We supply small camera multirotors to inspection and filming crews, and our own workshop repairs them. We need a two-axis brushless camera gimbal that hangs under the aircraft and keeps the camera steady in roll and pitch.

1. Camera: 59 mm wide, 41 mm high, 21 mm deep in the body, 30 mm deep over the lens and up to 90 g. It has a flat underside and no thread. Crews fix it with their own hook-and-loop strap, 20 mm wide and 2 mm thick.
2. Movement from level: roll 45° each way; pitch 90° down and 45° up; up to 200°/s on both. The camera must touch nothing within these ranges.
3. Vibration: the rotors shake the airframe at about 80 Hz. No more than a tenth of that may reach the camera.
4. Mounting: four M3 screws on a 20 mm square, put in from the aircraft's side.
5. Size when hanging level, without the battery lead: at most 100 mm wide, and 100 mm from the aircraft's mounting face to the lowest point.
6. Mass without camera: at most 180 g.
7. Supply: our 11.1 V three-cell packs, with XT30 connectors. Average draw at most 9 W.
8. Tilt command: from the radio receiver, by servo leads at 2.54 mm pitch.
9. Hard landings: 10 g with the camera fitted, without permanent damage.
10. Outdoor use in dry weather, with landings on damp grass. Metal parts must not rust.
11. Repair: bent, worn or failed pieces are replaced in our workshop with hand tools.
12. Volume: 1,500 a year. This is a middle-priced product; cost matters, but less than a steady picture.

## Design

**What the camera asks of the joints**

If the camera's centre lies near both axes, the motors hold little weight. In a 10 g landing the camera pulls with 0.09 × 100 = 9 N. The frame sees far more from that than from normal flight.

I put the pitch axis across the aircraft and let it meet the roll axis at right angles. The tray's face is 19.5 mm from the pitch axis and half the camera's height is 20.5 mm, so its centre is 1 mm off. Sideways, the camera stands against the bracket and its centre is 8.5 mm from the roll axis. Roll then holds 0.09 × 9.81 × 0.0085 = 0.0075 N m from the camera alone. The pitch motor and its arm, on the other side, outweigh it, which leaves about 0.006 N m towards them.

**Choices of layout**

| Question | Chosen | Alternative | Why it loses |
|---|---|---|---|
| Drive | Motor directly on each axis | Smaller motor with gears | 0.0075 N m needs no reduction, and backlash shows in the picture |
| Camera support | One side arm | Arms at both ends | A second arm adds mass and a bearing to line up; one pair of bearings carries the load |
| Controller | Its board is the damped plate | Board on a separate plate | Another 2 mm aluminium plate of this outline weighs about 2,300 mm² × 2 × 0.0027 = 12 g |
| Motor leads | Through hollow shafts | Loops round the motors | A loop bends and pulls with every movement |

**Room to swing**

The camera's lens end stands against the bracket, so only the thinner body reaches far out. Taken as a centred block 30 mm deep, to be safe, its upper corner is √(21.5² + 15²) = 26.2 mm from the pitch axis, and its far end is 38 mm from the roll axis. At 45° of roll and the worst tilt it reaches (38 + 26.2) × 0.707 = 45.4 mm towards the base. The roll axis is 47 mm from the board, which leaves 1.6 mm. A 38 mm post and two 4.5 mm spacers make up the 47 mm. Thicker spacers would give more clearance, with screws and dowels to suit.

The strap runs up on both sides of the 21 mm body, so the outer edges of its slots must be at least 21 + 2 × 2 = 25 mm apart. A 25 mm wide tray has room for only 22.2 mm, and the strap would have to squeeze past the body through 0.6 mm. The tray is therefore 28 mm wide, with 25.4 mm between those edges. At 67 mm long its corners would hit the board near 75° of roll. It is 59 mm long, like the camera, and its rounded corners stay within 46 mm of the roll axis at every tilt, 1 mm clear of the board.

The side arm is 34.5 mm long because the tray swings towards the roll arm at 90° down. The sensor's socket then stands 29 mm from the pitch axis, 5.5 mm short of the roll arm's face.

**Two equal motors**

Each is an outrunner, 28 mm across and 15.5 mm long, round a bought 2206 stator with twelve slots. Fourteen magnets leave an air gap of 0.28 mm. At 0.075 N m/A, 0.3 A holds 0.022 N m. A stall at 0.74 A gives 0.055 N m. Rated torque is thus three times the camera's share in roll. 200°/s is 33 rpm, which takes only 33/128 = 0.26 V at 128 rpm/V.

The driven link hangs on two 5 × 9 × 3 mm bearings, 6.5 mm apart between centres. On the roll motor the landing load acts 46 mm from the upper bearing, so the lower one sees 9 × 46/6.5 = 64 N. The links' own mass raises that to an estimated 104 N. Plain steel bearings have a static rating of 168 N but would rust on damp grass. These are stainless, which is usually rated a fifth lower: 0.8 × 168 = 134 N. A wave washer takes out the play, and a circlip holds the shaft.

**Thin links under a landing**

- **Tray bracket:** camera and tray pull with about 10 N, 30.5 mm from its mid-plane. Beside the window 8 mm of 2 mm plate is left: 305/(8 × 2²/6) = 57 MPa.
- **Roll arm:** about 15 N twists it at 35.5 mm. If its two 4 mm strips carry everything in bending, each sees 33 N over half of 19.5 mm, or about 120 MPa. At 45° of roll the load also bends the arm: 0.707 × (120 + 100) = 156 MPa. 6061-T6 yields at about 240 MPa or more.
- **Post foot:** it is only 4 mm deep fore and aft, 1.7 mm from screw line to chamfer. The camera's 9 N × 45 mm puts 405/1.7/2 = 119 N on each M2 screw, and the links bring it to about 190 N. A class 4.8 screw holds about 640 N.

Two dowels locate each of these joints, so a replaced link returns to the same angle.

**Soft enough for 80 Hz**

About 0.22 kg hangs on four hollow silicone dampers. At an estimated 0.55 N/mm each, it swings at √(2200/0.22)/(2π) = 16 Hz. At 80 Hz, 1/((80/16)² − 1) = 4% gets through. That takes the gimbal as rigid. Post and thin links spring under the camera's mass, and a resonance near 80 Hz would let more through.

**Pieces and processes at 1,500 a year**

Stamping or casting tools would not pay for such small plates, so the metal pieces are cut from sheet, bar and tube. Only the damper needs a mould.

| Piece | Material | Process and what it asks |
|---|---|---|
| Airframe plate | Aluminium 6061-T6 | Laser-cut; stand-offs pressed in |
| Roll arm, tray bracket | Aluminium 6061-T6 | Laser-cut from 2 mm, then drilled and countersunk |
| Post, side arm | Aluminium 6061-T6 | Milled from 4 mm, ring bored |
| Tray | Aluminium 6061-T6 | Routed from flat bar; end holes in a jig |
| Motor base, bell cap | Aluminium 6061-T6 | Turned and milled; the cap's fits cut in one chucking |
| Flux ring | Mild steel S235 | Turned from tube |
| Shaft | Stainless steel 420 | Turned, hardened, ground |
| Bearing sleeve | Brass C360 | Turned |
| Spacer | Mild steel S235 | Sawn from flat bar, drilled, zinc-plated |
| Damper | Silicone | Moulded round a core pin |
| Controller and sensor boards | FR4 | Etched and populated |
| Joint cover | FR4 | Milled from 2 mm sheet, with a pocket for the joints |
| Sensor pad | Foam | Die-cut |

Stators, magnets, bearings, circlips, washers, screws, dowels, stand-offs, connectors and ties are bought.

**Leads and electronics**

Three 0.8 mm leads per motor pass a 3 mm shaft bore. The pitch motor's leads lie inside the bracket's thickness, so the camera can stand flat against it. Four twisted sensor wires arch over the pitch motor. Their loop is 60 mm long where 40 mm would do. Beyond about 60° down it rolls on the side arm's edge and costs an estimated 0.002 N m.

The controller faces the airframe plate across a 5.5 mm gap. It has a 2.54 mm receiver header, a 3 A fuse and a reverse-polarity diode. Pulling the XT30 plug is the only stop.

**Assembly and repair**

1. Build each stator on its base and each bell on its shaft.
2. Press the bells into post and side arm, join the halves with circlips, and screw on roll arm and bracket.
3. Solder the battery leads to the controller, trim their ends to 1 mm and glue the joint cover over them. Add tray and sensor, then the spacers and controller under the post, then join the side arm to the roll arm.
4. Thread the leads through the shafts before their contacts go into the plugs.
5. Pull the dampers into both plates, then close the safety tie loosely round both. It is cut to change a damper, and a new one fitted.

Notches in the airframe plate let a driver reach the post screws.

**Check against the brief**

| Need | Verdict |
|---|---|
| 1 Camera and strap | Met: flat tray, and the 2 mm strap has (25.4 − 21)/2 = 2.2 mm on each side of the body |
| 2 Ranges | Met: 1.6 mm clear at worst |
| 2 Speed | Motor voltage suffices; control to be tested |
| 3 Vibration | 4% estimated for a rigid gimbal; the frame's own resonances have to be worked out, and the whole is to be tested |
| 4 Mounting | Met: M3 stand-offs on a 20 mm square |
| 5 Size | Met: about 82 mm wide, 87 mm high |
| 6 Mass | 160 g estimated; to be weighed |
| 7 Supply | Met when holding: 2 × 0.3² × 14.4 + 0.7 = 3.3 W. Both motors stalled draw about 18 W, so the average in flight has to be measured, and the current limited if it passes 9 W |
| 8 Tilt command | Connector met: a row of four pins at 2.54 mm; the response is to be tested |
| 9 Landing | Links, screws and bearings hold by estimate; dampers, safety tie and the controller board, which carries the post, to be tested |
| 10 Damp grass | Missed as drawn: flux rings, screws, post washers, wave washers and circlips are only blackened steel, which rusts in the damp. The flux rings need plating, with fits to suit, and the others have to be stainless. Dowels and bearings are stainless, as bare steel ones would rust; the motors are unsealed, and the other coated parts are to be tested |
| 11 Repair | Partly met: screws, circlips and plugs come apart with hand tools, with the limits below. A worn bearing costs a motor base and stator, and the buyer has yet to say whether that will do |
| 12 Cost | Not costed; pieces and assembly have to be priced at 1,500 a year before release |

**Weak spots**

- At 10 g the dampers are pulled with 0.22 × 98/4 = 5.4 N on average. The camera hangs ahead of their middle, so a forward one gets an estimated 8 N, and only a 1.5 mm lip holds it in its hole. A 2.5 mm cable tie therefore runs loosely round the waists of airframe plate and controller board, whose shoulders keep it from slipping off. It hangs 2 mm clear of the board, twice what the gimbal's weight stretches the dampers. At 10 g they would stretch 5.4/0.55 = 10 mm, so the tie takes load in every such landing, even with all four in place. Wherever it lies in the waist, camera and tray clear it by at least 0.7 mm. Its hold has to be tested at 10 g, and it can't help if the board itself breaks at the post.
- Neither joint has a hard stop. Past 45° of roll the camera's clearance falls to 0.8 mm and the tray's to 1 mm, which a bent arm can use up. The tray could then short bare battery joints, so a 2 mm high cover closes off both. It lies to one side of the swing, where the camera passes it with over 2 mm to spare. The plug must still be out when the gimbal is handled. Both joints can then be turned right round by hand, which winds up the leads until they tear. Stops past 45° of roll each way and past both ends of the pitch range, clear of the leads, have to be worked out; the model doesn't have them.
- Changing a motor, post, side arm, roll arm or bracket means pushing three contacts out of a plug. A bell is pressed into its arm, so the two are replaced together. Bearings and stator are bonded to the motor base, so a worn bearing costs all of these.
- Mounting screws must not pass through the 4 mm stand-offs, or they reach towards the controller.

The 10 g test of dampers, controller board and safety tie has to be passed before release.

design.py (build123d, millimetres) builds the pieces and their assembly, and ends with product, the parts list, where each made piece names the folder of its shop programs. Its other words: bodies: what moves as one, the first standing still; joins: how the copies of a body hold; joints: a tree, each at 0 in the pose drawn; flexible: thin and springy; cables: drawn only; order: each copy with the way it comes from, and how far; show: about six seconds of the product at work; in_place: wound, tied or threaded where it sits; yearly: how many are made in a year; spec: the ratings, loads, sizes and flows of such a product; drives: what moves each axis; tools: tool points with their payload. Part 1 of 2:

FILE: design.py
import math

from build123d import *


# ---- Pose and ranges, in degrees from level flight
ROLL_POSE, PITCH_POSE = 75, -25
ROLL_TRAVEL, PITCH_UP, PITCH_DOWN = 45, 45, 90

# ---- M2 screws, ISO 7045, all set with removable thread locker
M2, M2_CLEAR, M2_HEAD, M2_HEAD_H = 2, 2.4, 4, 1.6
M2_PITCH, M2_TAP_DRILL = 0.4, 1.6
MOTOR_SCREW_L, CORNER_SCREW_L, POST_SCREW_L = 5, 6, 14
SUNK_HEAD, SUNK_KEY, SINK_D = 4.48, 1.3, 4.6  # ISO 10642 M2, under the bracket's face
POST_WASHER_D, POST_WASHER_BORE, POST_WASHER_T = 5, 2.2, 0.3  # ISO 7089 M2
END_THREAD_L = 4.8  # tapped depth in the ends of post, side arm and tray; the tap drill stays clear of the arms' slots
EDGE = 0.3  # edge breaks and lead-ins
DRILL_POINT = 0.3  # of a 118 degree drill, in diameters

# ---- Dowels, ISO 2338: two locate each joint of the frame, pressed into one piece and a slip fit in the next
DOWEL_D, DOWEL_L, POST_DOWEL_L, DOWEL_SPAN = 2, 4, 14, 10
DOWEL_PRESS, DOWEL_SEAT_L = 0.008, 3.8  # m6 in a reamed seat, with retaining compound
DOWEL_SLIP, DOWEL_SLIP_L, DOWEL_OUT = 2.05, 1, 0.9
MOTOR_DOWELS = ((-9, -3), (9, -3))  # off the middle, so that a link fits one way only

# ---- Outline of controller board and airframe plate
BOARD_T, PLATE_T = 1.6, 2
DAMPER_X, DAMPER_Y, DAMPER_HOLE, LOBE_R = 22.5, 23, 6, 5
BOARD_X, BOARD_Y, SHOULDER_X, WAIST_X, WAIST_Y, ROUTER_R = 26, 26.5, 15.5, 4.5, 17, 1
M3, MOUNT_SQUARE, STANDOFF_D = 3, 20, 4.2  # a multirotor's 20 x 20 M3 stack pattern, screwed from the aircraft's side
SAFETY_TIE_W, SAFETY_TIE_T, SAFETY_HEAD, SAFETY_TIE_X, SAFETY_SLACK = 2.5, 1, 4, 2, 2  # round both plates' waists, in case the dampers let go
DRIVER_NOTCH_W = 5.4  # lets the post's screws and their driver through the airframe plate

# ---- Damper, 35 Shore A: 0.55 N/mm each, so gimbal and camera hang at 16 Hz, and 4% of a rotor's 80 Hz gets through
FLANGE_D, FLANGE_T, FLANGE_ROUND, DAMPER_BORE = 9, 2, 0.8, 3.2
PLATE_GAP, BALL_D, BALL_END_D = 5.5, 9.6, 8.2
BALL_WALL = 0.7
STANDOFF_L = FLANGE_T + PLATE_T  # the stand-offs end level with the dampers
BOARD_Z = FLANGE_T + PLATE_T + PLATE_GAP + BOARD_T

# ---- Connections on the controller, x and y as it stands
PIN_PITCH, PIN_HOLE, PIN_SQUARE = 2.54, 1, 0.64
PHASE_X, PITCH_PHASE_Y, ROLL_PHASE_Y = 18.7, 10, -12.2
PAD_ROW_X, PAD_ROW_Y, PAD_COUNT = -24.5, 5.2, 9
HEADER_X, HEADER_Y, HEADER_PINS, HEADER_REACH = -21.2, -12.9, 4, 10
PLUS_PAD, MINUS_PAD, POWER_HOLE = (-14.2, -21.5), (-8.2, -16.8), 1.4
JOINT_COVER_W, JOINT_COVER_T, JOINT_ROOM_W, JOINT_ROOM_H = 4.8, 2, 3.2, 1.4  # low enough for camera and tray to pass
MOTOR_SOCKET_X, MOTOR_SOCKET_Y, BUS_SOCKET_X = 25.3, 14.8, 23.3  # mouths of the JST SH sockets
SH_PITCH, SH_DEPTH, SH_H, SH_WALL, SH_PLUG_IN, SH_PLUG_OUT = 1, 4.25, 2.9, 0.5, 3, 2

# ---- Post and side arm
ARM_T, ARM_W, RING_D, NECK_R = 4, 22, 31, 1.6
FOOT_W, FOOT_L, FLARE_L, FLARE_R = 26, 3, 3, 2
ARM_SLOT_W, ARM_SLOT_X, ARM_SLOT_FROM, ARM_SLOT_LAND = 7, 5, 17.5, 5.5
POST_L, SIDE_ARM_L = 38, 34.5
FOOT_SCREW_SPAN = 18
POST_X, SPACER_T, SPACER_COUNT = 21, 4.5, 2
POST_MIDDLE_X = POST_X + ARM_T / 2
POST_RING_Z, SIDE_RING_Z = 6.5, 7  # from the motor's mounting face to the ring

# ---- Roll arm and tray bracket
LINK_T, DISC_D, LINK_W, LINK_END_W, LINK_CORNER_R = 2, 25, 20, 25, 0.6
LINK_WINDOW_W, LINK_WINDOW_FROM, LINK_WINDOW_R, LEAD_HOLE = 12, 8.5, 1.5, 6
LEAD_HOLE_SINK = 7  # takes the roll arm's edge from under the leads
LEAD_SLOT_W = 3.2  # the pitch motor's leads lie in the bracket, under its face
ROLL_ARM_L, ROLL_ARM_FLARE, ROLL_ARM_WINDOW_TO = 34, (22, 26), 28
BRACKET_L, BRACKET_FLARE, BRACKET_WINDOW_TO = 23.5, (14, 17), 19.5

# ---- Tray
TRAY_L, TRAY_W, TRAY_T, TRAY_CORNER_R, TRAY_SCREW_SPAN = 59, 28, 4, 3.5, 17  # its corners clear the board by 1 mm at every tilt
WINDOW_W, WINDOW_TO, WINDOW_END_R = 11.5, 53.5, 5
WINDOW_FROM, WINDOW_CORNER_R = 12, 3.5  # leaves solid metal under the sensor's pad
STRAP_SLOT_W, STRAP_SLOT_X, STRAP_SLOT_FROM, STRAP_SLOT_TO = 2.6, 11.4, 11.5, 53.5  # a 2 mm strap passes on both sides of the 21 mm body
CAMERA_W, CAMERA_H, CAMERA_KG = 59, 41, 0.09  # GoPro Hero 3 or 4, 21 deep and 30 at the lens; its lens end stands against the bracket

# ---- Sensor
SENSOR_W, SENSOR_H, SENSOR_Y = 16, 14, 6.5
SENSOR_HOLE, SENSOR_HOLE_X, SENSOR_HOLE_Y = 2.2, 6.2, 5.2
PAD_W, PAD_H, PAD_T, PAD_Y, PAD_CORNER_R = 15, 11, 0.5, 6, 1
PICO_PITCH, PICO_W, PICO_DEPTH, PICO_H, PICO_WALL = 1.25, 7, 4, 3.4, 0.5  # Molex PicoBlade, 4 ways
PICO_EAR_W, PICO_EAR_L, PICO_MOUTH_Y, PICO_PLUG_IN, PICO_PLUG_OUT = 10.2, 2.6, 5, 2.6, 2

# ---- Motor, z from its mounting face
MOTOR_D, MOTOR_L, BOLT_SQUARE = 28, 15.5, 9
BASE_H, BASE_BEVEL, NOTCH_W, NOTCH_H = 4.2, 0.8, 9.5, 3.3
BELL_Z, CAP_Z, CAP_BOLT_D, CAP_CLOCK = 4.5, 12.7, 10, 19
NOTCH_FROM, NOTCH_R, BASE_THREAD_L, BASE_DRILL_L = 8.5, 1.6, 3.8, 4.6
TUBE_D, TUBE_SHOULDER_D, TUBE_TOP, LIP_BORE = 11, 11.8, 11.7, 8.2
BEARING_BORE, BEARING_D, BEARING_W, INNER_RING_D = 5, 9, 3, 6.2  # SMR95ZZ, stainless: static rating about 134 N, against 104 N in a 10 g landing
BEARING_Z, BEARING_TOP = 1.5, 11  # outer faces of the pair
SHIELD_D, SHIELD_SUNK = 8.4, 0.15  # of the SMR95ZZ
SLEEVE_D, SLEEVE_BORE = 8.9, 7.3  # between the outer rings
SHAFT_BORE, SHAFT_HEAD_D, SHAFT_HEAD_H, GROOVE_D, GROOVE_W = 3, 6, 0.4, 4.8, 0.6
WASHER_D, WASHER_BORE, WASHER_T, CLIP_D, CLIP_T, CLIP_GAP = 7, 5.1, 0.2, 6.8, 0.5, 1.5
WAVE_D, WAVE_T, WAVES, WAVE_FREE, WAVE_FITTED = 6.6, 0.08, 3, 0.4, 0.2  # preloads the bearings with 3.3 N, and springs back from flat
FLUX_BORE, FLUX_NOSE_D, FLUX_STEP_Z = 25.2, 27.6, 7.6
CAP_FLOOR_Z, CAP_HOLLOW_D, COIL_ROOM_D = 13.4, 23, 21.6
BOSS_D, BOSS_Z, HUB_D, HEAD_SINK_D = 13.2, 12.2, 7.6, 6.4
SLOTS, STATOR_D, STACK_Z, STACK_H, COAT = 12, 22, 5.8, 6, 0.1  # a 2206 stator with its epoxy coat
YOKE_D, TOOTH_W, SHOE_T, SLOT_OPENING, SLOT_R = 13.6, 1.6, 0.8, 1.4, 0.25
COIL_FROM, COIL_TO, COIL_ROOT_W, COIL_TIP_W, COIL_HEAD = 7.1, 9.8, 3.5, 4.9, 1.1
HOLDER_Z, HOLDER_PLAY, PHASE_PITCH = 2.2, 0.3, 2.6  # the stator's lead holder, which clocks it in the base
POLES, MAGNET_T, MAGNET_L, MAGNET_ARC = 14, 1.3, 7, 20
MAGNET_SEAT_W = 4.6  # fingers on the cap space the magnets
GLUE_PLAY, SHAFT_PRESS, RING_PRESS = 0.04, 0.02, 0.06  # on the diameter; the ground shaft goes into its reamed bore with retaining compound
BEARING_PRESS, JOURNAL_PLAY = 0.008, 0.012  # M7 seat, with retaining compound; f5 journal, on which the inner rings slide
PLUG_PRESS = 0.04
CORE_Z, CORE_H = STACK_Z - COAT, STACK_H + 2 * COAT
COIL_Z = CORE_Z - COIL_HEAD
SPIGOT_Z = STACK_Z + STACK_H
FINGER_Z = BEARING_TOP + WAVE_FITTED  # hub and fingers end in one plane
FINGER_H = SPIGOT_Z - FINGER_Z
SLEEVE_Z, SLEEVE_L = BEARING_Z + BEARING_W, BEARING_TOP - BEARING_Z - 2 * BEARING_W
WASHER_Z = BEARING_Z - WASHER_T
CLIP_Z = WASHER_Z - CLIP_T  # wave washer and magnets both press the stator onto shim and circlip, and that against the groove's outer flank
HEAD_Z = MOTOR_L - SHAFT_HEAD_H
HOLDER_Y = NOTCH_FROM + NOTCH_R

# ---- Harness
WIRE_D, POWER_WIRE_D, TWIST = 0.8, 2.3, 26  # AWG 30 of 11 fine strands in soft silicone, as thick as JST SH takes; AWG 18
TIE_W, TIE_T, TIE_HEAD, TIE_ROOM = 2, 0.8, 3.2, 2.3
ARM_TIE_Y, POST_TIE_Y = 22.5, 23
XT_L, XT_W, XT_H, XT_PITCH, XT_PIN, XT_WALL, XT_MOUTH = 13.7, 10.2, 5.2, 5, 2, 0.6, 6.5  # XT30U-M battery plug
XT_AT, XT_HEADING = (66, -22.5), 22

# ---- Frames. In a motor's frames z runs from the mounting face to the cap, and y along the arm.
ROLL_Z = BOARD_Z + SPACER_COUNT * SPACER_T + POST_L
ROLL_FACE_X = POST_X - POST_RING_Z
PITCH_X = ROLL_FACE_X - LINK_T - SIDE_ARM_L
PITCH_FACE_Z = ROLL_ARM_L - ARM_T - SIDE_RING_Z
BOARD = Pos(0, 0, BOARD_Z) * Rot(180, 0, 0)
ROLL = Pos(0, 0, ROLL_Z) * Rot(ROLL_POSE - 90, 0, 0)
ROLL_BELL = Plane((ROLL_FACE_X, 0, ROLL_Z), x_dir=(0, -1, 0), z_dir=(1, 0, 0)).location
ROLL_STATOR = ROLL * Plane((ROLL_FACE_X, 0, 0), x_dir=(0, 1, 0), z_dir=(1, 0, 0)).location
PITCH_BELL = ROLL * Pos(PITCH_X, 0, PITCH_FACE_Z) * Rot(0, 0, -90)
PITCH_STATOR = ROLL * Pos(PITCH_X, 0, PITCH_FACE_Z) * Rot(0, 0, 180 + PITCH_POSE)
TRAY = PITCH_STATOR * Plane((0, BRACKET_L - TRAY_T, -LINK_T), x_dir=(1, 0, 0), z_dir=(0, 1, 0)).location
SENSOR = TRAY * Pos(0, SENSOR_Y, TRAY_T + PAD_T) * Rot(0, 0, 180)
SENSOR_MOUTH = SENSOR * Pos(0, PICO_MOUTH_Y, BOARD_T)
ROLL_MOUTH, PITCH_MOUTH, BUS_MOUTH = (BOARD * Pos(x, y, BOARD_T) * Rot(0, 0, -90) for x, y in ((MOTOR_SOCKET_X, MOTOR_SOCKET_Y), (MOTOR_SOCKET_X, -MOTOR_SOCKET_Y), (BUS_SOCKET_X, 0)))
BATTERY_PLUG = Pos(*XT_AT, 0) * Rot(0, 0, XT_HEADING)
JOINTS = (Pos((PLUS_PAD[0] + MINUS_PAD[0]) / 2, (PLUS_PAD[1] + MINUS_PAD[1]) / 2, BOARD_Z)
          * Rot(0, 0, math.degrees(math.atan2(MINUS_PAD[1] - PLUS_PAD[1], MINUS_PAD[0] - PLUS_PAD[0]))))
BELLS, STATORS = (ROLL_BELL, PITCH_BELL), (ROLL_STATOR, PITCH_STATOR)

LOW = (Align.CENTER, Align.CENTER, Align.MIN)
FROM_Y = (Align.CENTER, Align.MIN)


def row(count, pitch, centre=0):
    return [centre + (k - (count - 1) / 2) * pitch for k in range(count)]


def turned(*profile):
    """The half section (radius, z) of a round piece."""
    with BuildSketch(Plane.XZ) as section:
        with BuildLine():
            Polyline(*profile, close=True)
        make_face()
    return section.sketch


def mirrored(*half):
    """An outline that is symmetric about y, from the corners on its right."""
    return [*half, *((-x, y) for x, y in reversed(half))]


# ---------------------------------------------------------------- base


def x_outline():
    """The waisted plate with a lobe and a hole for each damper."""
    side = [(WAIST_X, WAIST_Y), (SHOULDER_X, BOARD_Y), (DAMPER_X, BOARD_Y), (BOARD_X, DAMPER_Y)]
    with BuildSketch() as outline:
        Polygon(*mirrored(*((x, -y) for x, y in side), *reversed(side)), align=None)
        with GridLocations(2 * DAMPER_X, 2 * DAMPER_Y, 2, 2):
            Circle(LOBE_R)
        fillet([v for v in outline.vertices() if abs(abs(v.Y) - DAMPER_Y) > 0.01], ROUTER_R)
        with GridLocations(2 * DAMPER_X, 2 * DAMPER_Y, 2, 2):
            Circle(DAMPER_HOLE / 2, mode=Mode.SUBTRACT)
    return outline.sketch


def make_airframe_plate():
    with BuildPart() as plate:
        extrude(x_outline(), PLATE_T)
        with BuildSketch():
            with GridLocations(MOUNT_SQUARE, MOUNT_SQUARE, 2, 2):
                Circle(STANDOFF_D / 2)
            with Locations(*((BOARD_X, y) for y in row(2, FOOT_SCREW_SPAN))):
                SlotCenterToCenter(2 * (BOARD_X - POST_MIDDLE_X), DRIVER_NOTCH_W)
        extrude(amount=PLATE_T, mode=Mode.SUBTRACT)
    return plate.part


def make_standoff():
    """Self-clinching, M3 right through."""
    return plain_ring(STANDOFF_D, M3, STANDOFF_L)


def make_damper():
    neck, ball_from, ball_to, top = DAMPER_HOLE / 2, FLANGE_T + PLATE_T, BOARD_Z - BOARD_T, BOARD_Z + FLANGE_T
    bore, rim, end, middle = DAMPER_BORE / 2, FLANGE_D / 2, BALL_END_D / 2, (ball_from + ball_to) / 2
    floor, roof, corner = ball_from + BALL_WALL, ball_to - BALL_WALL, end - 0.6 * BALL_WALL
    with BuildPart() as damper:
        with BuildSketch(Plane.XZ) as section:
            with BuildLine():
                Polyline((corner, floor), (bore, floor), (bore, 0), (rim, 0), (rim, FLANGE_T), (neck, FLANGE_T), (neck, ball_from), (end, ball_from))
                ThreePointArc((end, ball_from), (BALL_D / 2, middle), (end, ball_to))
                Polyline((end, ball_to), (neck, ball_to), (neck, BOARD_Z), (rim, BOARD_Z), (rim, top), (bore, top), (bore, roof), (corner, roof))
                ThreePointArc((corner, roof), (BALL_D / 2 - BALL_WALL, middle), (corner, floor))
            make_face()
            corners = section.vertices().group_by(Axis.X)[-1].sort_by(Axis.Y)
            fillet([corners[0], corners[-1]], FLANGE_ROUND)
            fillet([v for v in section.vertices() if v.X < end and floor - EDGE < v.Y < roof + EDGE], 0.5)
        revolve(axis=Axis.Z)
    return damper.part


def make_controller_board():
    """Parts on top; it is fitted turned over, with them between the plates."""
    pins = [(PHASE_X, y) for centre in (PITCH_PHASE_Y, ROLL_PHASE_Y) for y in row(3, PIN_PITCH, centre)]
    pins += [(HEADER_X, y) for y in row(HEADER_PINS, PIN_PITCH, HEADER_Y)]
    with BuildPart() as board:
        extrude(x_outline(), BOARD_T)
        with Locations(*((POST_MIDDLE_X, y) for y in row(2, FOOT_SCREW_SPAN))):
            Hole(M2_CLEAR / 2)
        with Locations(*((POST_MIDDLE_X, y) for y in row(2, DOWEL_SPAN))):
            Hole(DOWEL_SLIP / 2)
        with Locations(*((x, -y) for x, y in pins)):
            Hole(PIN_HOLE / 2)
        with Locations(*((x, -y) for x, y in (PLUS_PAD, MINUS_PAD))):
            Hole(POWER_HOLE / 2)
    return board.part


def make_joint_cover():
    """Glued over the bare ends of the battery leads, on the camera's side of the board."""
    span = math.dist(PLUS_PAD, MINUS_PAD)
    with BuildPart() as cover:
        with BuildSketch():
            SlotCenterToCenter(span, JOINT_COVER_W)
        extrude(amount=JOINT_COVER_T)
        with BuildSketch():
            SlotCenterToCenter(span, JOINT_ROOM_W)
        extrude(amount=JOINT_ROOM_H, mode=Mode.SUBTRACT)
    return cover.part


def make_receiver_header():
    """Right-angle pins at 2.54 mm for a radio receiver's servo leads; they point to -x."""
    with BuildPart() as header:
        with Locations((-1.5 - PIN_PITCH / 2, 0, 0)):
            Box(PIN_PITCH, HEADER_PINS * PIN_PITCH, PIN_PITCH, align=LOW)
        for y in row(HEADER_PINS, PIN_PITCH):
            with Locations((0, y, -BOARD_T)):
                Box(PIN_SQUARE, PIN_SQUARE, BOARD_T + PIN_PITCH / 2, align=LOW)
            with Locations((PIN_SQUARE / 2, y, PIN_PITCH / 2)):
                Box(HEADER_REACH, PIN_SQUARE, PIN_SQUARE, align=(Align.MAX, Align.CENTER, Align.CENTER))
    return header.part


def make_sh_socket(ways):
    """JST SH side-entry socket; its mouth is at y = 0 and faces +y. The keyway in the roof polarises the plug."""
    width = (ways + 2) * SH_PITCH
    with BuildPart() as socket:
        Box(width, SH_DEPTH, SH_H, align=(Align.CENTER, Align.MAX, Align.MIN))
        with BuildSketch(Plane.XZ):
            add(sh_nose(ways))
        extrude(amount=SH_PLUG_IN, mode=Mode.SUBTRACT)
    return socket.part


def sh_nose(ways, grip=0):
    with BuildSketch() as nose:
        with Locations((0, SH_WALL)):
            Rectangle((ways + 2) * SH_PITCH - 2 * SH_WALL + grip, SH_H - 2 * SH_WALL, align=FROM_Y)
            Rectangle(SH_PITCH, SH_H - 1.5 * SH_WALL, align=FROM_Y)
    return nose.sketch


def make_sh_plug(ways):
    with BuildPart() as plug:
        with Locations((0, 0, SH_H / 2)):
            Box((ways + 2) * SH_PITCH, SH_PLUG_OUT, SH_H - 0.2, align=(Align.CENTER, Align.MIN, Align.CENTER))
        with BuildSketch(Plane.XZ):
            add(sh_nose(ways, PLUG_PRESS))
        extrude(amount=SH_PLUG_IN)
    return plug.part


def make_battery_plug():
    """XT30U-M: two pins in a shroud that is bevelled on the minus side; the leads are soldered in at x = 0."""
    with BuildPart() as plug:
        with BuildSketch(Plane.YZ) as shroud:
            Rectangle(XT_W, XT_H, align=FROM_Y)
            chamfer(shroud.vertices().group_by(Axis.X)[0], XT_H / 4)
        extrude(amount=XT_L)
        with BuildSketch(Plane.YZ.offset(XT_L)):
            add(shroud.sketch_local)
            offset(amount=-XT_WALL)
            with Locations(*((y, XT_H / 2) for y in row(2, XT_PITCH))):
                Circle(XT_PIN / 2, mode=Mode.SUBTRACT)
        extrude(amount=-XT_MOUTH, mode=Mode.SUBTRACT)
    return plug.part


def make_spacer():
    with BuildPart() as spacer:
        Box(ARM_T, FOOT_W, SPACER_T, align=LOW)
        with GridLocations(0, FOOT_SCREW_SPAN, 1, 2):
            Hole(M2_CLEAR / 2)
        with GridLocations(0, DOWEL_SPAN, 1, 2):
            Hole(DOWEL_SLIP / 2)
    return spacer.part


# ---------------------------------------------------------------- links


def drilled(diameter, depth):
    """A blind hole that goes down from z = 0 and ends in the drill's point."""
    with BuildPart() as hole:
        revolve(turned((0, 0), (diameter / 2, 0), (diameter / 2, -depth), (0, -depth - DRILL_POINT * diameter)), Axis.Z)
    return hole.part


def ring_arm_outline(length):
    """A ring for the motor's bell and a flared foot, with two slots that take a cable tie."""
    foot, slot_to = length - FOOT_L, length - ARM_SLOT_LAND
    with BuildSketch() as outline:
        Polygon(*mirrored((ARM_W / 2, 0), (ARM_W / 2, foot - FLARE_L), (FOOT_W / 2, foot), (FOOT_W / 2, length)), align=None)
        Circle(RING_D / 2)
        fillet([v for v in outline.vertices() if 1 < v.Y < RING_D / 2], NECK_R)
        fillet([v for v in outline.vertices() if RING_D / 2 < v.Y < length - 1], FLARE_R)
        with Locations(*((x, (ARM_SLOT_FROM + slot_to) / 2) for x in (-ARM_SLOT_X, ARM_SLOT_X))):
            SlotOverall(slot_to - ARM_SLOT_FROM, ARM_SLOT_W, rotation=90, mode=Mode.SUBTRACT)
    return outline.sketch


RING_SEAT_D, RING_LIP_D = MOTOR_D - RING_PRESS, FLUX_NOSE_D + 0.1


def ring_arm(length, ring_z):
    lip = FLUX_STEP_Z - ring_z
    with BuildPart() as arm:
        extrude(ring_arm_outline(length), ARM_T)
        chamfer(arm.edges().filter_by(Plane.XY), EDGE)
        # the bell is pressed in from the top, as far as the lip
        revolve(turned((0, 0), (RING_LIP_D / 2, 0), (RING_LIP_D / 2, lip), (RING_SEAT_D / 2, lip), (RING_SEAT_D / 2, ARM_T - EDGE),
                       (RING_SEAT_D / 2 + EDGE, ARM_T), (0, ARM_T)), Axis.Z, mode=Mode.SUBTRACT)
        with BuildSketch(Plane.XZ.offset(-length)):
            with Locations(*((x, ARM_T / 2) for x in row(2, FOOT_SCREW_SPAN))):
                Circle(M2 / 2)
        extrude(amount=END_THREAD_L, mode=Mode.SUBTRACT)
        with Locations(*(Pos(x, length, ARM_T / 2) * Rot(-90, 0, 0) for x in row(2, DOWEL_SPAN))):
            Hole(DOWEL_D / 2, DOWEL_SEAT_L)
    return arm.part


def make_post():
    return ring_arm(POST_L, POST_RING_Z)


def make_side_arm():
    return ring_arm(SIDE_ARM_L, SIDE_RING_Z)


def motor_link(length, flare, window_to, screw_span, slot=0):
    """A disc for the motor's base, a window and a hole for its leads, and a wide end that the next link butts on."""
    with BuildPart() as link:
        with BuildSketch() as outline:
            Polygon(*mirrored((LINK_W / 2, 0), (LINK_W / 2, flare[0]), (LINK_END_W / 2, flare[1]), (LINK_END_W / 2, length)), align=None)
            Circle(DISC_D / 2)
            fillet([v for v in outline.vertices() if 1 < v.Y < length - 1], FLARE_R)
            fillet(outline.vertices().group_by(Axis.Y)[-1], LINK_CORNER_R)
            with Locations((0, LINK_WINDOW_FROM)):
                RectangleRounded(LINK_WINDOW_W, window_to - LINK_WINDOW_FROM, LINK_WINDOW_R, align=FROM_Y, mode=Mode.SUBTRACT)
            Circle(LEAD_HOLE / 2, mode=Mode.SUBTRACT)
            if slot:
                Rectangle(slot, window_to, align=FROM_Y, mode=Mode.SUBTRACT)
                fillet([v for v in outline.vertices() if abs(v.X) < slot and 0 < v.Y < window_to - 1], LINK_CORNER_R)
        extrude(amount=LINK_T)
        with GridLocations(BOLT_SQUARE, BOLT_SQUARE, 2, 2):
            Hole(M2_CLEAR / 2)
        with Locations(*((x, length - ARM_T / 2) for x in row(2, screw_span))):
            Hole(M2_CLEAR / 2)
        with Locations(*link_dowel_holes(length)):
            add(drilled(DOWEL_SLIP, DOWEL_SLIP_L), mode=Mode.SUBTRACT)
    return link.part


def link_dowel_holes(length):
    """Two in the top for the motor's dowels, and two in the underside for those of the next link."""
    return [*(Pos(x, y, LINK_T) for x, y in MOTOR_DOWELS), *(Pos(x, length - ARM_T / 2) * Rot(180, 0, 0) for x in row(2, DOWEL_SPAN))]


def make_roll_arm():
    link = motor_link(ROLL_ARM_L, ROLL_ARM_FLARE, ROLL_ARM_WINDOW_TO, FOOT_SCREW_SPAN)
    with BuildPart() as arm:
        add(link)
        with Locations(Rot(180, 0, 0)):
            CounterSinkHole(LEAD_HOLE / 2, LEAD_HOLE_SINK / 2, counter_sink_angle=90)
    return arm.part


def make_tray_bracket():
    """Its underside is the camera's side stop: screws and leads lie below that face."""
    link = motor_link(BRACKET_L, BRACKET_FLARE, BRACKET_WINDOW_TO, TRAY_SCREW_SPAN, LEAD_SLOT_W)
    with BuildPart() as bracket:
        add(link)
        with Locations(Rot(180, 0, 0)):
            with GridLocations(BOLT_SQUARE, BOLT_SQUARE, 2, 2):
                CounterSinkHole(M2_CLEAR / 2, SINK_D / 2, counter_sink_angle=90)
    return bracket.part


def tray_outline():
    with BuildSketch() as outline:
        Rectangle(TRAY_W, TRAY_L, align=FROM_Y)
        fillet(outline.vertices().group_by(Axis.Y)[-1], TRAY_CORNER_R)
        with BuildSketch(mode=Mode.SUBTRACT) as window:
            with Locations((0, WINDOW_FROM)):
                Rectangle(WINDOW_W, WINDOW_TO - WINDOW_FROM, align=FROM_Y)
            fillet(window.vertices().group_by(Axis.Y)[-1], WINDOW_END_R)
            fillet(window.vertices().group_by(Axis.Y)[0], WINDOW_CORNER_R)
        with Locations(*((x, (STRAP_SLOT_FROM + STRAP_SLOT_TO) / 2) for x in (-STRAP_SLOT_X, STRAP_SLOT_X))):
            SlotOverall(STRAP_SLOT_TO - STRAP_SLOT_FROM, STRAP_SLOT_W, rotation=90, mode=Mode.SUBTRACT)
    return outline.sketch


TRAY_EDGE = 0.2


def make_tray():
    """The camera stands on the face z = 0, under its owner's hook-and-loop strap through the two slots."""
    with BuildPart() as tray:
        extrude(tray_outline(), TRAY_T)
        chamfer(tray.edges().filter_by(Plane.XY), TRAY_EDGE)
        with BuildSketch(Plane.XZ):
            with Locations(*((x, TRAY_T / 2) for x in row(2, TRAY_SCREW_SPAN))):
                Circle(M2 / 2)
        extrude(amount=-END_THREAD_L, mode=Mode.SUBTRACT)
        with Locations(*(Pos(x, 0, TRAY_T / 2) * Rot(90, 0, 0) for x in row(2, DOWEL_SPAN))):
            Hole(DOWEL_D / 2, DOWEL_SEAT_L)
    return tray.part


# ---------------------------------------------------------------- motor

STATOR_SEAT_D, SPIGOT_D, HUB_BORE = TUBE_D - GLUE_PLAY, FLUX_BORE - GLUE_PLAY, BEARING_BORE
BEARING_SEAT_D, JOURNAL_D, SHAFT_SEAT_D = BEARING_D - BEARING_PRESS, BEARING_BORE - JOURNAL_PLAY, HUB_BORE + SHAFT_PRESS
LEAD = 0.2  # lead-ins on thin walls


def make_motor_base():
    """Both bearings and their sleeve go into one plain bore from the mounting face, as far as the lip, which keeps the link from coming off them."""
    rim, tube, seat, lip = MOTOR_D / 2, STATOR_SEAT_D / 2, BEARING_SEAT_D / 2, LIP_BORE / 2
    with BuildPart() as base:
        revolve(turned((seat + EDGE, 0), (rim - BASE_BEVEL, 0), (rim, BASE_BEVEL), (rim, BASE_H - EDGE), (rim - EDGE, BASE_H),
                       (TUBE_SHOULDER_D / 2, BASE_H), (TUBE_SHOULDER_D / 2, CORE_Z), (tube, CORE_Z), (tube, TUBE_TOP - EDGE), (tube - EDGE, TUBE_TOP),
                       (lip, TUBE_TOP), (lip, BEARING_TOP), (seat, BEARING_TOP), (seat, EDGE)), Axis.Z)
        with BuildSketch():
            with Locations((0, NOTCH_FROM)):
                RectangleRounded(NOTCH_W, rim, NOTCH_R, align=FROM_Y)
        extrude(amount=NOTCH_H, mode=Mode.SUBTRACT)
        with BuildSketch():
            with Locations((0, HOLDER_Y)):
                SlotOverall(NOTCH_W, 2 * NOTCH_R)
        extrude(amount=BASE_H, mode=Mode.SUBTRACT)
        with Locations(Rot(180, 0, 0)):
            with GridLocations(BOLT_SQUARE, BOLT_SQUARE, 2, 2):
                Hole(M2_TAP_DRILL / 2, BASE_DRILL_L)
                Hole(M2 / 2, BASE_THREAD_L)
        with Locations(*MOTOR_DOWELS):
            Hole(DOWEL_D / 2)
    return base.part


def make_bell_cap():
    """A thick boss backs the hub, which grips the shaft over its whole length and presses the wave washer onto the upper inner ring."""
    rim, spigot, bore, sink = MOTOR_D / 2, SPIGOT_D / 2, HUB_BORE / 2, HEAD_SINK_D / 2
    with BuildPart() as cap:
        revolve(turned((bore, FINGER_Z), (HUB_D / 2, FINGER_Z), (HUB_D / 2, BOSS_Z), (BOSS_D / 2, BOSS_Z),
                       (BOSS_D / 2, CAP_FLOOR_Z), (COIL_ROOM_D / 2, CAP_FLOOR_Z), (COIL_ROOM_D / 2, BOSS_Z), (CAP_HOLLOW_D / 2, BOSS_Z), (CAP_HOLLOW_D / 2, FINGER_Z),
                       (spigot - EDGE, FINGER_Z), (spigot, FINGER_Z + EDGE), (spigot, CAP_Z), (rim - LEAD, CAP_Z), (rim, CAP_Z + LEAD),
                       (rim, MOTOR_L - EDGE), (rim - EDGE, MOTOR_L), (sink, MOTOR_L), (sink, HEAD_Z), (bore + LEAD, HEAD_Z), (bore, HEAD_Z - LEAD)), Axis.Z)
        with BuildSketch(Plane.XY.offset(FINGER_Z)):
            with PolarLocations(CAP_HOLLOW_D / 2, POLES):
                Rectangle(MAGNET_SEAT_W, MAGNET_SEAT_W)
        extrude(amount=FINGER_H, mode=Mode.SUBTRACT)
        with PolarLocations(CAP_BOLT_D / 2, 4):
            Hole(M2 / 2)
    return cap.part


def make_flux_ring():
    rim, nose, bore = MOTOR_D / 2, FLUX_NOSE_D / 2, FLUX_BORE / 2
    with BuildPart() as ring:
        revolve(turned((bore, BELL_Z), (nose - LEAD, BELL_Z), (nose, BELL_Z + LEAD), (nose, FLUX_STEP_Z), (rim, FLUX_STEP_Z), (rim, CAP_Z - LEAD),
                       (rim - LEAD, CAP_Z), (bore + EDGE, CAP_Z), (bore, CAP_Z - EDGE)), Axis.Z)
    return ring.part


def make_shaft():
    """Hollow, for the motor's own leads, hardened and ground. It is pressed in from outside as far as its head, so the load can't draw it out of the cap.
    The fit presses with 110 MPa as drawn, and with 60 when warm and at mid tolerance; a 10 g landing asks for 41."""
    journal, seat, head, bore = JOURNAL_D / 2, SHAFT_SEAT_D / 2, SHAFT_HEAD_D / 2, SHAFT_BORE / 2
    with BuildPart() as shaft:
        revolve(turned((bore + LEAD, 0), (journal - LEAD, 0), (journal, LEAD), (journal, BEARING_TOP), (seat, BEARING_TOP + LEAD), (seat, HEAD_Z),
                       (head, HEAD_Z), (head, MOTOR_L), (bore + EDGE, MOTOR_L), (bore, MOTOR_L - EDGE), (bore, LEAD)), Axis.Z)
        with BuildSketch(Plane.XZ):
            with Locations((GROOVE_D / 2, CLIP_Z)):
                Rectangle(GROOVE_W, GROOVE_W, align=Align.MIN)
        revolve(axis=Axis.Z, mode=Mode.SUBTRACT)
    return shaft.part


def make_bearing_sleeve():
    return plain_ring(SLEEVE_D, SLEEVE_BORE, SLEEVE_L)


def stator_slot():
    """The winding room between two coated teeth, about +x, with its opening to the air gap."""
    with BuildSketch() as slot:
        Circle(STATOR_D / 2 - SHOE_T - COAT)
        Circle(YOKE_D / 2 + COAT, mode=Mode.SUBTRACT)
        for side in (1, -1):
            with Locations(Rot(0, 0, side * 180 / SLOTS) * Pos(0, side * ((STATOR_D - TOOTH_W) / 2 - COAT))):
                Rectangle(2 * STATOR_D, STATOR_D, mode=Mode.SUBTRACT)
        with Locations((STATOR_D / 2, 0)):
            Rectangle(3 * SHOE_T, SLOT_OPENING)
        fillet(slot.vertices(), SLOT_R)
    return slot.sketch


def make_stator_core():
    """Twelve interlocked sheets of 0.5 mm, with the epoxy coat that insulates slots and ends."""
    slot = stator_slot()
    with BuildPart() as core:
        with BuildSketch():
            Circle(STATOR_D / 2)
            Circle(TUBE_D / 2, mode=Mode.SUBTRACT)
            with PolarLocations(0, SLOTS):
                add(slot, mode=Mode.SUBTRACT)
        extrude(amount=CORE_H)
    return core.part


def make_winding():
    """Twelve coils of 100 turns of 0.16 mm wire, and the ring of cross-overs and the star point under them."""
    with BuildPart() as coil:
        for radius, width in ((COIL_FROM, COIL_ROOT_W), (COIL_TO, COIL_TIP_W)):
            with BuildSketch(Plane.YZ.offset(radius)):
                RectangleRounded(width, CORE_H + 2 * COIL_HEAD, COIL_HEAD)
        loft()
        Box(STATOR_D, TOOTH_W + 2 * COAT, CORE_H, mode=Mode.SUBTRACT)
    with BuildPart() as winding:
        with Locations((0, 0, CORE_H / 2)):
            with PolarLocations(0, SLOTS, 180 / SLOTS):
                add(coil.part)
        with BuildSketch(Plane.XY.offset(-0.2)):
            Circle(COIL_FROM + 0.6)
            Circle(COIL_FROM - 0.4, mode=Mode.SUBTRACT)
        extrude(amount=-0.8)
    return winding.part


def make_lead_holder():
    """The leads are soldered to the coils' ends in it; it drops into the slot of the base."""
    with BuildPart() as holder:
        with BuildSketch():
            SlotOverall(NOTCH_W - HOLDER_PLAY, 2 * NOTCH_R - HOLDER_PLAY)
        extrude(amount=COIL_Z - HOLDER_Z)
        chamfer(holder.edges().group_by(Axis.Z)[0], EDGE)
    return holder.part


def make_magnet():
    back = (FLUX_BORE - GLUE_PLAY) / 2
    with BuildPart() as magnet:
        revolve(turned((back - MAGNET_T, 0), (back, 0), (back, MAGNET_L), (back - MAGNET_T, MAGNET_L)), Axis.Z, MAGNET_ARC)
    return magnet.part


def plain_ring(outside, bore, width):
    with BuildPart() as ring:
        Cylinder(outside / 2, width, align=LOW)
        Hole(bore / 2)
    return ring.part


def make_bearing_outer_ring():
    """With its two shields, which lie below the rings' faces."""
    with BuildPart() as ring:
        add(plain_ring(BEARING_D, SHIELD_D, BEARING_W))
        with Locations((0, 0, SHIELD_SUNK)):
            add(plain_ring(SHIELD_D, INNER_RING_D + 0.2, BEARING_W - 2 * SHIELD_SUNK))
    return ring.part


def make_bearing_inner_ring():
    return plain_ring(INNER_RING_D, BEARING_BORE, BEARING_W)


def make_shim_washer():
    return plain_ring(WASHER_D, WASHER_BORE, WASHER_T)


def make_wave_washer():
    """At its free height; between the upper inner ring and the cap's hub it is pressed down to WAVE_FITTED."""
    with BuildPart() as wave:
        for angle in range(0, 361, 30):
            rise = (WAVE_FREE - WAVE_T) * (1 - math.cos(math.radians(angle))) / 2
            with BuildSketch(Plane.XZ.rotated((0, 0, angle / WAVES))):
                with Locations((WASHER_BORE / 2, rise)):
                    Rectangle((WAVE_D - WASHER_BORE) / 2, WAVE_T, align=Align.MIN)
        loft()
    with BuildPart() as washer:
        with PolarLocations(0, WAVES):
            add(wave.part)
    return washer.part


def make_circlip():
    with BuildPart() as clip:
        with BuildSketch():
            Circle(CLIP_D / 2)
            Circle(GROOVE_D / 2, mode=Mode.SUBTRACT)
            Rectangle(CLIP_GAP, CLIP_D, align=FROM_Y, mode=Mode.SUBTRACT)
        extrude(amount=CLIP_T)
    return clip.part


def make_screw(length):
    """ISO 7045 M2 pan head with a cross recess."""
    with BuildPart() as screw:
        Cylinder(M2_HEAD / 2, M2_HEAD_H, align=LOW)
        fillet(screw.edges().sort_by(Axis.Z)[-1], M2_HEAD_H / 2)
        Cylinder(M2 / 2, length, align=(Align.CENTER, Align.CENTER, Align.MAX))
        chamfer(screw.edges().sort_by(Axis.Z)[0], 0.24)
        for plane in (Plane.XZ, Plane.YZ):
            with BuildSketch(plane):
                Polygon(*mirrored((0.4, 0.5), (1.05, M2_HEAD_H)), align=None)
            extrude(amount=0.25, both=True, mode=Mode.SUBTRACT)
    return screw.part


def make_sunk_screw(length):
    """ISO 10642 M2 countersunk head with a hexagon socket."""
    cone = (SUNK_HEAD - M2) / 2
    with BuildPart() as screw:
        revolve(turned((0, 0), (SUNK_HEAD / 2, 0), (M2 / 2, -cone), (M2 / 2, LEAD - length), (M2 / 2 - LEAD, -length), (0, -length)), Axis.Z)
        with BuildSketch():
            RegularPolygon(SUNK_KEY / 2, 6, major_radius=False)
        extrude(amount=-0.88, mode=Mode.SUBTRACT)
    return screw.part


def make_post_washer():
    return plain_ring(POST_WASHER_D, POST_WASHER_BORE, POST_WASHER_T)


def make_dowel(length):
    with BuildPart() as dowel:
        Cylinder((DOWEL_D + DOWEL_PRESS) / 2, length, align=LOW)
        chamfer(dowel.edges().filter_by(GeomType.CIRCLE), LEAD)
    return dowel.part


# ---------------------------------------------------------------- sensor and harness


def make_sensor_board():
    with BuildPart() as board:
        Box(SENSOR_W, SENSOR_H, BOARD_T, align=LOW)
        with Locations((-SENSOR_HOLE_X, SENSOR_HOLE_Y), (SENSOR_HOLE_X, SENSOR_HOLE_Y)):
            Hole(SENSOR_HOLE / 2)
    return board.part


def make_sensor_pad():
    with BuildPart() as pad:
        with BuildSketch():
            RectangleRounded(PAD_W, PAD_H, PAD_CORNER_R)
        extrude(amount=PAD_T)
    return pad.part


def make_sensor_socket():
    """Molex PicoBlade side-entry socket with two solder ears; its mouth is at y = 0 and faces +y."""
    behind = (Align.CENTER, Align.MAX, Align.MIN)
    with BuildPart() as socket:
        Box(PICO_W, PICO_DEPTH, PICO_H, align=behind)
        with BuildSketch():
            Polygon(*mirrored((PICO_W / 2, -PICO_DEPTH), (PICO_EAR_W / 2, -PICO_EAR_L), (PICO_EAR_W / 2, -EDGE)), align=None)
        extrude(amount=PICO_H - PICO_WALL)
        with Locations(*((x, -0.8, PICO_H - 2 * PICO_WALL) for x in row(2, (PICO_W + PICO_EAR_W) / 2))):
            Box(0.7, 1.5, PICO_WALL, align=behind, mode=Mode.SUBTRACT)
        with Locations((0, 0, PICO_WALL)):
            Box(PICO_W - 2 * PICO_WALL, PICO_PLUG_IN, PICO_H - 2 * PICO_WALL, align=behind, mode=Mode.SUBTRACT)
            Box(4 * PICO_PITCH, PICO_WALL, PICO_H, align=behind, mode=Mode.SUBTRACT)
        with Locations(*((x, EDGE - PICO_DEPTH, 0) for x in row(4, PICO_PITCH))):
            Box(EDGE, EDGE, PICO_H, align=behind, mode=Mode.SUBTRACT)
    return socket.part


def make_sensor_plug():
    with BuildPart() as plug:
        with Locations((0, -PICO_PLUG_IN, PICO_WALL)):
            Box(PICO_W - 2 * PICO_WALL + PLUG_PRESS, PICO_PLUG_IN + PICO_PLUG_OUT, PICO_H - 2 * PICO_WALL, align=(Align.CENTER, Align.MIN, Align.MIN))
        with Locations((0, PICO_PLUG_OUT, PICO_WALL)):
            Box(PICO_W, 0.8, PICO_H - 1.5 * PICO_WALL, align=(Align.CENTER, Align.MAX, Align.MIN))
        with Locations(*((x, 0, PICO_H - PICO_WALL) for x in row(3, PICO_PITCH))):
            Box(0.2, 2.4, 0.6, mode=Mode.SUBTRACT)
    return plug.part


def cable_tie(left, right, head):
    """Drawn round the bar between an arm's slots and the leads that lie on it, from x = left to right."""
    bar = ARM_SLOT_X - ARM_SLOT_W / 2
    room = [(-bar, 0), (bar, 0), (right, ARM_T), (right, ARM_T + TIE_ROOM), (left, ARM_T + TIE_ROOM), (left, ARM_T)]
    with BuildPart() as tie:
        with BuildSketch(Plane.XZ):
            Polygon(*room, align=None)
            offset(amount=TIE_T)
            Polygon(*room, align=None, mode=Mode.SUBTRACT)
        extrude(amount=TIE_W / 2, both=True)
        with Locations((head + math.copysign(TIE_HEAD / 2, head), 0, ARM_T)):
            Box(TIE_HEAD, TIE_HEAD, TIE_HEAD, align=LOW)
        with Locations((head + math.copysign(TIE_HEAD, head), 0, ARM_T + TIE_HEAD / 2)):
            Box(TIE_HEAD / 2, TIE_W - EDGE, TIE_HEAD / 2, mode=Mode.SUBTRACT)
    return tie.part


def make_arm_tie():
    return cable_tie(-1.6, 3.4, head=3.4)


def make_post_tie():
    return cable_tie(-3.6, 3.6, head=-3.6)


def make_safety_tie():
    """It lies on the airframe plate and hangs clear of the controller board, so it passes on no vibration."""
    width, height = 2 * (WAIST_Y + EDGE), BOARD_Z - FLANGE_T + SAFETY_SLACK
    with BuildPart() as tie:
        with BuildSketch(Plane.YZ):
            Rectangle(width, height, align=FROM_Y)
            offset(amount=SAFETY_TIE_T)
            Rectangle(width, height, align=FROM_Y, mode=Mode.SUBTRACT)
        extrude(amount=SAFETY_TIE_W / 2, both=True)
        with Locations((0, width / 2, height / 2)):
            Box(SAFETY_HEAD, SAFETY_HEAD, SAFETY_HEAD, align=(Align.CENTER, Align.MIN, Align.CENTER))
    return tie.part


def at(frame, x=0, y=0, z=0):
    return (frame * Pos(x, y, z)).position


def way(frame, x=0, y=0, z=0):
    return at(frame, x, y, z) - frame.position


def on(body, frame, *points):
    return [(body, at(frame, *p)) for p in points]


def plug_ends(body, mouth, ways, pitch, out, height):
    """Where each wire leaves a plug, and the way that it points."""
    return [[(body, at(mouth, x, out, height), way(mouth, y=1))] for x in row(ways, pitch)]


def motor_leads(body, stator, *path):
    """Three leads leave the stator's holder and run side by side, through points (spacing, y, z), into the hollow shaft."""
    start = (HOLDER_Y + NOTCH_R - EDGE, (HOLDER_Z + NOTCH_H) / 2)
    return [[(body, at(stator, k * PHASE_PITCH, *start), way(stator, y=1)), *on(body, stator, *((k * x, y, z) for x, y, z in path))] for k in (-1, 0, 1)]


def loom(starts, route, ends, lay):
    """Wires that are laid up round a route, one turn in lay mm; they hang free from one link to the next, and each joins like terminals."""
    count, first = len(starts), starts[-1][0][1] - starts[0][0][1]
    spine = Edge.make_spline([p for _, p in route])
    radius, steps = (WIRE_D / 2 + 0.02) / math.sin(math.pi / count), round(spine.length / 2.5)
    wires, across, turns = [[] for _ in starts], first, 0
    for k in range(steps + 1):
        centre, along = spine @ (k / steps), spine % (k / steps)
        across = (across - along * across.dot(along)).normalized()
        before, after = min(zip(route, route[1:]), key=lambda span: sum((p - centre).length for _, p in span) - (span[0][1] - span[1][1]).length)
        if before[0] == after[0]:
            for n, wire in enumerate(wires):
                turn = 2 * math.pi * ((n + 0.3) / count + turns)
                wire.append((before[0], centre + (across * math.cos(turn) + along.cross(across) * math.sin(turn)) * radius))
            turns += spine.length / steps / lay
    wires.sort(key=lambda wire: wire[0][1].dot(first))
    return [cable([*start, *wire, *end], WIRE_D, "black plastic") for start, wire, end in zip(starts, wires, ends)]


def cable(stops, diameter, finish):
    """The first and last stop carry the way that the wire leaves its terminal."""
    points = [stop[1] for stop in stops]
    between = [((b - a).normalized() + (c - b).normalized()).normalized() for a, b, c in zip(points, points[1:], points[2:])]
    ways = [stops[0][2], *between, -stops[-1][2]]
    return {"d": diameter, "finish": finish, "through": [[stop[0], xyz(p), xyz(w.normalized())] for stop, p, w in zip(stops, points, ways)]}


def xyz(vector):
    return [round(v, 4) for v in vector]


def through_shaft(stator_body, stator, bell_body, bell):
    return on(stator_body, stator, (0, 0, 3.5), (0, 0, 5.5)) + on(bell_body, bell, (0, 0, 10), (0, -0.3, 13.3), (0, 0.3, 15.9))


# The roll motor's leads loop over the roll arm's disc; the pitch motor's stay within the bracket's thickness, in its window and slot.
ROLL_LEADS = motor_leads("roll link", ROLL_STATOR, (2.2, 13.4, 2), (1.6, 14.2, -0.2), (1, 12.8, -2.4), (0.84, 9.8, -3.6), (0.84, 6.4, -4), (0.84, 3, -3.7), (0.84, 0.7, -2.3), (0.84, 0, 0.4))
PITCH_LEADS = motor_leads("tray link", PITCH_STATOR, (2.4, 13.6, 2.8), (1.8, 15.8, 2.9), (1.2, 17.2, 0.8), (0.9, 16.4, -0.8), (0.84, 14.4, -1.3), (0.84, 12, -1.3),
                          (0.84, 4, -1.3), (0.84, 1.9, -1.3), (0.84, 0.2, -0.6), (0.84, -0.5, 1.1))
WORLD = Location()

SENSOR_ROUTE = (on("tray link", PITCH_STATOR, (0.6, 25.4, 4.6), (1.8, 22.8, 7.8), (3.2, 19.8, 11.6), (3.2, 16.3, 15.6), (2.4, 12, 17.8))
                + on("roll link", PITCH_BELL, (3.2, -0.4, 19.2), (2.4, 4.6, 20), (2.2, 9.5, 19.8), (2.1, 14.4, 18), (2.1, 18.2, 14.2), (2.1, ARM_TIE_Y, 12.1), (2.4, 27, 12.6),
                     (3, 33.4, 14.2), (2.8, 38.6, 13.4), (1.8, 42.6, 9), (0.6, 45.8, 2.8), (-1.2, 49.4, -3), (-3.4, 52.9, -8.2), (-4.4, 53.7, -13))
                + on("base", ROLL_BELL, (-5, 4, 17.5), (-4.2, 11, 17.4), (-3.2, 16, 16.1), (-2.4, 20, 12.8), (-2.3, POST_TIE_Y + 0.5, 11.6), (-2.4, 29, 11.8),
                     (-2, 35.5, 11.8), (0, 42.6, 12), (-0.6, 46.8, 13.2), (-0.2, 47.6, 13)))
PITCH_ROUTE = (through_shaft("tray link", PITCH_STATOR, "roll link", PITCH_BELL)
               + on("roll link", PITCH_BELL, (-0.2, 3.2, 17.7), (-0.3, 8, 17.5), (-0.3, 13.5, 17.1), (-0.3, 18, 14.4), (-0.3, ARM_TIE_Y, 12.1), (-0.1, 29, 12.2),
                    (0.6, 35.5, 12.3), (1.8, 39.4, 10), (3, 42.2, 5), (3.2, 45.2, -1.6), (1.6, 50, -5.4), (-0.6, 53.3, -9.6), (-2, 53.5, -16))
               + on("base", ROLL_BELL, (-2.6, 4, 17.4), (-1.6, 11, 17.3), (-0.8, 16, 16), (0, 20, 12.8), (0, POST_TIE_Y + 0.5, 11.6), (-0.8, 28, 13.2),
                    (-4.6, 34, 13.8), (-10, 39.6, 14.2), (-13.6, 44.4, 16.2), (-14.6, 48, 15.6)))
ROLL_ROUTE = (through_shaft("roll link", ROLL_STATOR, "base", ROLL_BELL)
              + on("base", ROLL_BELL, (0.5, 3.2, 17.7), (1, 8, 17.4), (1.4, 13, 17.1), (1.9, 17, 15.3), (2.3, 20.2, 12.6), (2.3, POST_TIE_Y + 0.5, 11.6), (2.5, 29, 11.7),
                   (3.6, 35.5, 11.8), (6.4, 41.4, 11.8), (11.8, 46.8, 14.4), (13.2, 47.8, 14.2)))


def power_lead(pad, side, finish, *points):
    """Soldered from between the plates, and led out of the waist to the battery plug."""
    start = ("base", Vector(*pad, BOARD_Z - BOARD_T - POWER_WIRE_D / 2), Vector(*points[0][:2]) - Vector(*pad))
    end = ("base", at(BATTERY_PLUG, 0, side * XT_PITCH / 2, XT_H / 2), way(BATTERY_PLUG, x=-1))
    return cable([start, *on("base", WORLD, *points), end], POWER_WIRE_D, finish)


if __name__ == "__main__":
    damper, standoff, spacer, magnet = make_damper(), make_standoff(), make_spacer(), make_magnet()
    motor_base, bell_cap, flux_ring, shaft, sleeve = make_motor_base(), make_bell_cap(), make_flux_ring(), make_shaft(), make_bearing_sleeve()
    stator_core, winding, lead_holder = make_stator_core(), make_winding(), make_lead_holder()
    outer_ring, inner_ring = make_bearing_outer_ring(), make_bearing_inner_ring()
    wave_washer, shim_washer, circlip = make_wave_washer(), make_shim_washer(), make_circlip()
    motor_screw, bracket_screw = make_screw(MOTOR_SCREW_L), make_sunk_screw(MOTOR_SCREW_L)
    corner_screw, post_screw, post_washer = make_screw(CORNER_SCREW_L), make_screw(POST_SCREW_L), make_post_washer()
    dowel, post_dowel = make_dowel(DOWEL_L), make_dowel(POST_DOWEL_L)
    motor_socket, motor_plug = make_sh_socket(3), make_sh_plug(3)
    bearing_heights = (BEARING_Z, BEARING_TOP - BEARING_W)
    link_ends = ((ROLL_STATOR, ROLL_ARM_L, FOOT_SCREW_SPAN), (PITCH_STATOR, BRACKET_L, TRAY_SCREW_SPAN))
    poles = [Pos(0, 0, SPIGOT_Z - MAGNET_L) * place for place in PolarLocations(0, POLES, CAP_CLOCK - MAGNET_ARC / 2)]
    bolts = [Pos(0, 0, -LINK_T) * Rot(180, 0, 0) * place for place in GridLocations(BOLT_SQUARE, BOLT_SQUARE, 2, 2)]
    assembly = Compound(children=[
        Pos(0, 0, FLANGE_T) * make_airframe_plate(),  # Airframe plate-1
        *[Pos(0, 0, STANDOFF_L) * Rot(180, 0, 0) * place * standoff for place in GridLocations(MOUNT_SQUARE, MOUNT_SQUARE, 2, 2)],  # Standoff
        *[place * damper for place in GridLocations(2 * DAMPER_X, 2 * DAMPER_Y, 2, 2)],  # Damper
        BOARD * make_controller_board(),  # Controller board-1
        JOINTS * make_joint_cover(),  # Joint cover-1
        BOARD * Pos(HEADER_X, -HEADER_Y, BOARD_T) * make_receiver_header(),  # Receiver header-1
        *[mouth * motor_socket for mouth in (ROLL_MOUTH, PITCH_MOUTH)],  # Motor socket
        *[mouth * motor_plug for mouth in (ROLL_MOUTH, PITCH_MOUTH)],  # Motor plug
        BUS_MOUTH * make_sh_socket(4),  # Bus socket-1
        BUS_MOUTH * make_sh_plug(4),  # Bus plug-1
        BATTERY_PLUG * make_battery_plug(),  # Battery plug-1
        *[Pos(POST_MIDDLE_X, 0, BOARD_Z + k * SPACER_T) * spacer for k in range(SPACER_COUNT)],  # Spacer
        ROLL_BELL * Pos(0, 0, POST_RING_Z) * make_post(),  # Post-1
        *[BOARD * Pos(POST_MIDDLE_X, y, BOARD_T - LEAD - POST_DOWEL_L) * post_dowel for y in row(2, DOWEL_SPAN)],  # Post dowel
        *[BOARD * Pos(POST_MIDDLE_X, y, BOARD_T) * post_washer for y in row(2, FOOT_SCREW_SPAN)],  # Post washer
        *[BOARD * Pos(POST_MIDDLE_X, y, BOARD_T + POST_WASHER_T) * post_screw for y in row(2, FOOT_SCREW_SPAN)],  # Post screw
        *[bell * flux_ring for bell in BELLS],  # Flux ring
        *[bell * Rot(0, 0, CAP_CLOCK) * bell_cap for bell in BELLS],  # Bell cap
        *[bell * shaft for bell in BELLS],  # Shaft
        *[bell * place * magnet for bell in BELLS for place in poles[::2]],  # North magnet
        *[bell * place * magnet for bell in BELLS for place in poles[1::2]],  # South magnet
        *[bell * Pos(0, 0, z) * inner_ring for bell in BELLS for z in bearing_heights],  # Bearing inner ring
        *[bell * Pos(0, 0, BEARING_TOP + (WAVE_FITTED - WAVE_FREE) / 2) * wave_washer for bell in BELLS],  # Wave washer
        *[bell * Pos(0, 0, WASHER_Z) * shim_washer for bell in BELLS],  # Shim washer
        *[bell * Pos(0, 0, CLIP_Z) * circlip for bell in BELLS],  # Circlip
        *[stator * motor_base for stator in STATORS],  # Motor base
        *[stator * Pos(0, 0, z) * outer_ring for stator in STATORS for z in bearing_heights],  # Bearing outer ring
        *[stator * Pos(0, 0, SLEEVE_Z) * sleeve for stator in STATORS],  # Bearing sleeve
        *[stator * Pos(0, 0, CORE_Z) * stator_core for stator in STATORS],  # Stator core
        *[stator * Pos(0, 0, CORE_Z) * winding for stator in STATORS],  # Winding
        *[stator * Pos(0, HOLDER_Y, HOLDER_Z) * lead_holder for stator in STATORS],  # Lead holder
        *[stator * Pos(x, y, -DOWEL_OUT) * dowel for stator in STATORS for x, y in MOTOR_DOWELS],  # Motor dowel
        *[ROLL_STATOR * place * motor_screw for place in bolts],  # Motor screw
        *[PITCH_STATOR * place * Pos(0, 0, (SUNK_HEAD - SINK_D) / 2) * bracket_screw for place in bolts],  # Bracket screw
        ROLL_STATOR * Pos(0, 0, -LINK_T) * make_roll_arm(),  # Roll arm-1
        PITCH_BELL * Pos(0, 0, SIDE_RING_Z) * make_side_arm(),  # Side arm-1
        PITCH_STATOR * Pos(0, 0, -LINK_T) * make_tray_bracket(),  # Tray bracket-1
        TRAY * make_tray(),  # Tray-1
        *[stator * Pos(x, length - ARM_T / 2, DOWEL_OUT - LINK_T - DOWEL_L) * dowel for stator, length, _ in link_ends for x in row(2, DOWEL_SPAN)],  # Corner dowel
        *[stator * Pos(x, length - ARM_T / 2) * corner_screw for stator, length, span in link_ends for x in row(2, span)],  # Corner screw
        TRAY * Pos(0, PAD_Y, TRAY_T) * make_sensor_pad(),  # Sensor pad-1
        SENSOR * make_sensor_board(),  # Sensor board-1
        SENSOR_MOUTH * make_sensor_socket(),  # Sensor socket-1
        SENSOR_MOUTH * make_sensor_plug(),  # Sensor plug-1
        PITCH_BELL * Pos(0, ARM_TIE_Y, SIDE_RING_Z) * make_arm_tie(),  # Arm tie-1
        ROLL_BELL * Pos(0, POST_TIE_Y, POST_RING_Z) * make_post_tie(),  # Post tie-1
        Pos(SAFETY_TIE_X, 0, FLANGE_T) * make_safety_tie(),  # Safety tie-1
    ])


def copies(name, motor, each=1):
    """The copies of a piece that belong to the roll motor (0) or the pitch motor (1)."""
    return [f"{name}-{motor * each + k + 1}" for k in range(each)]


def magnets(m):
    return [copies(name, m, POLES // 2) for name in ("North magnet", "South magnet")]


def wound_stator(m):
    return [f"{name}-{m + 1}" for name in ("Stator core", "Winding", "Lead holder")]


def bell_copies(m):
    single = [f"{name}-{m + 1}" for name in ("Flux ring", "Bell cap", "Shaft", "Wave washer", "Shim washer", "Circlip")]
    return [*single, *sum(magnets(m), []), *copies("Bearing inner ring", m, 2)]


def stator_copies(m):
    pairs = [c for name in ("Bearing outer ring", "Motor dowel", "Corner dowel", "Corner screw") for c in copies(name, m, 2)]
    return [f"Motor base-{m + 1}", f"Bearing sleeve-{m + 1}", *wound_stator(m), *pairs, *BASE_SCREWS[m]]
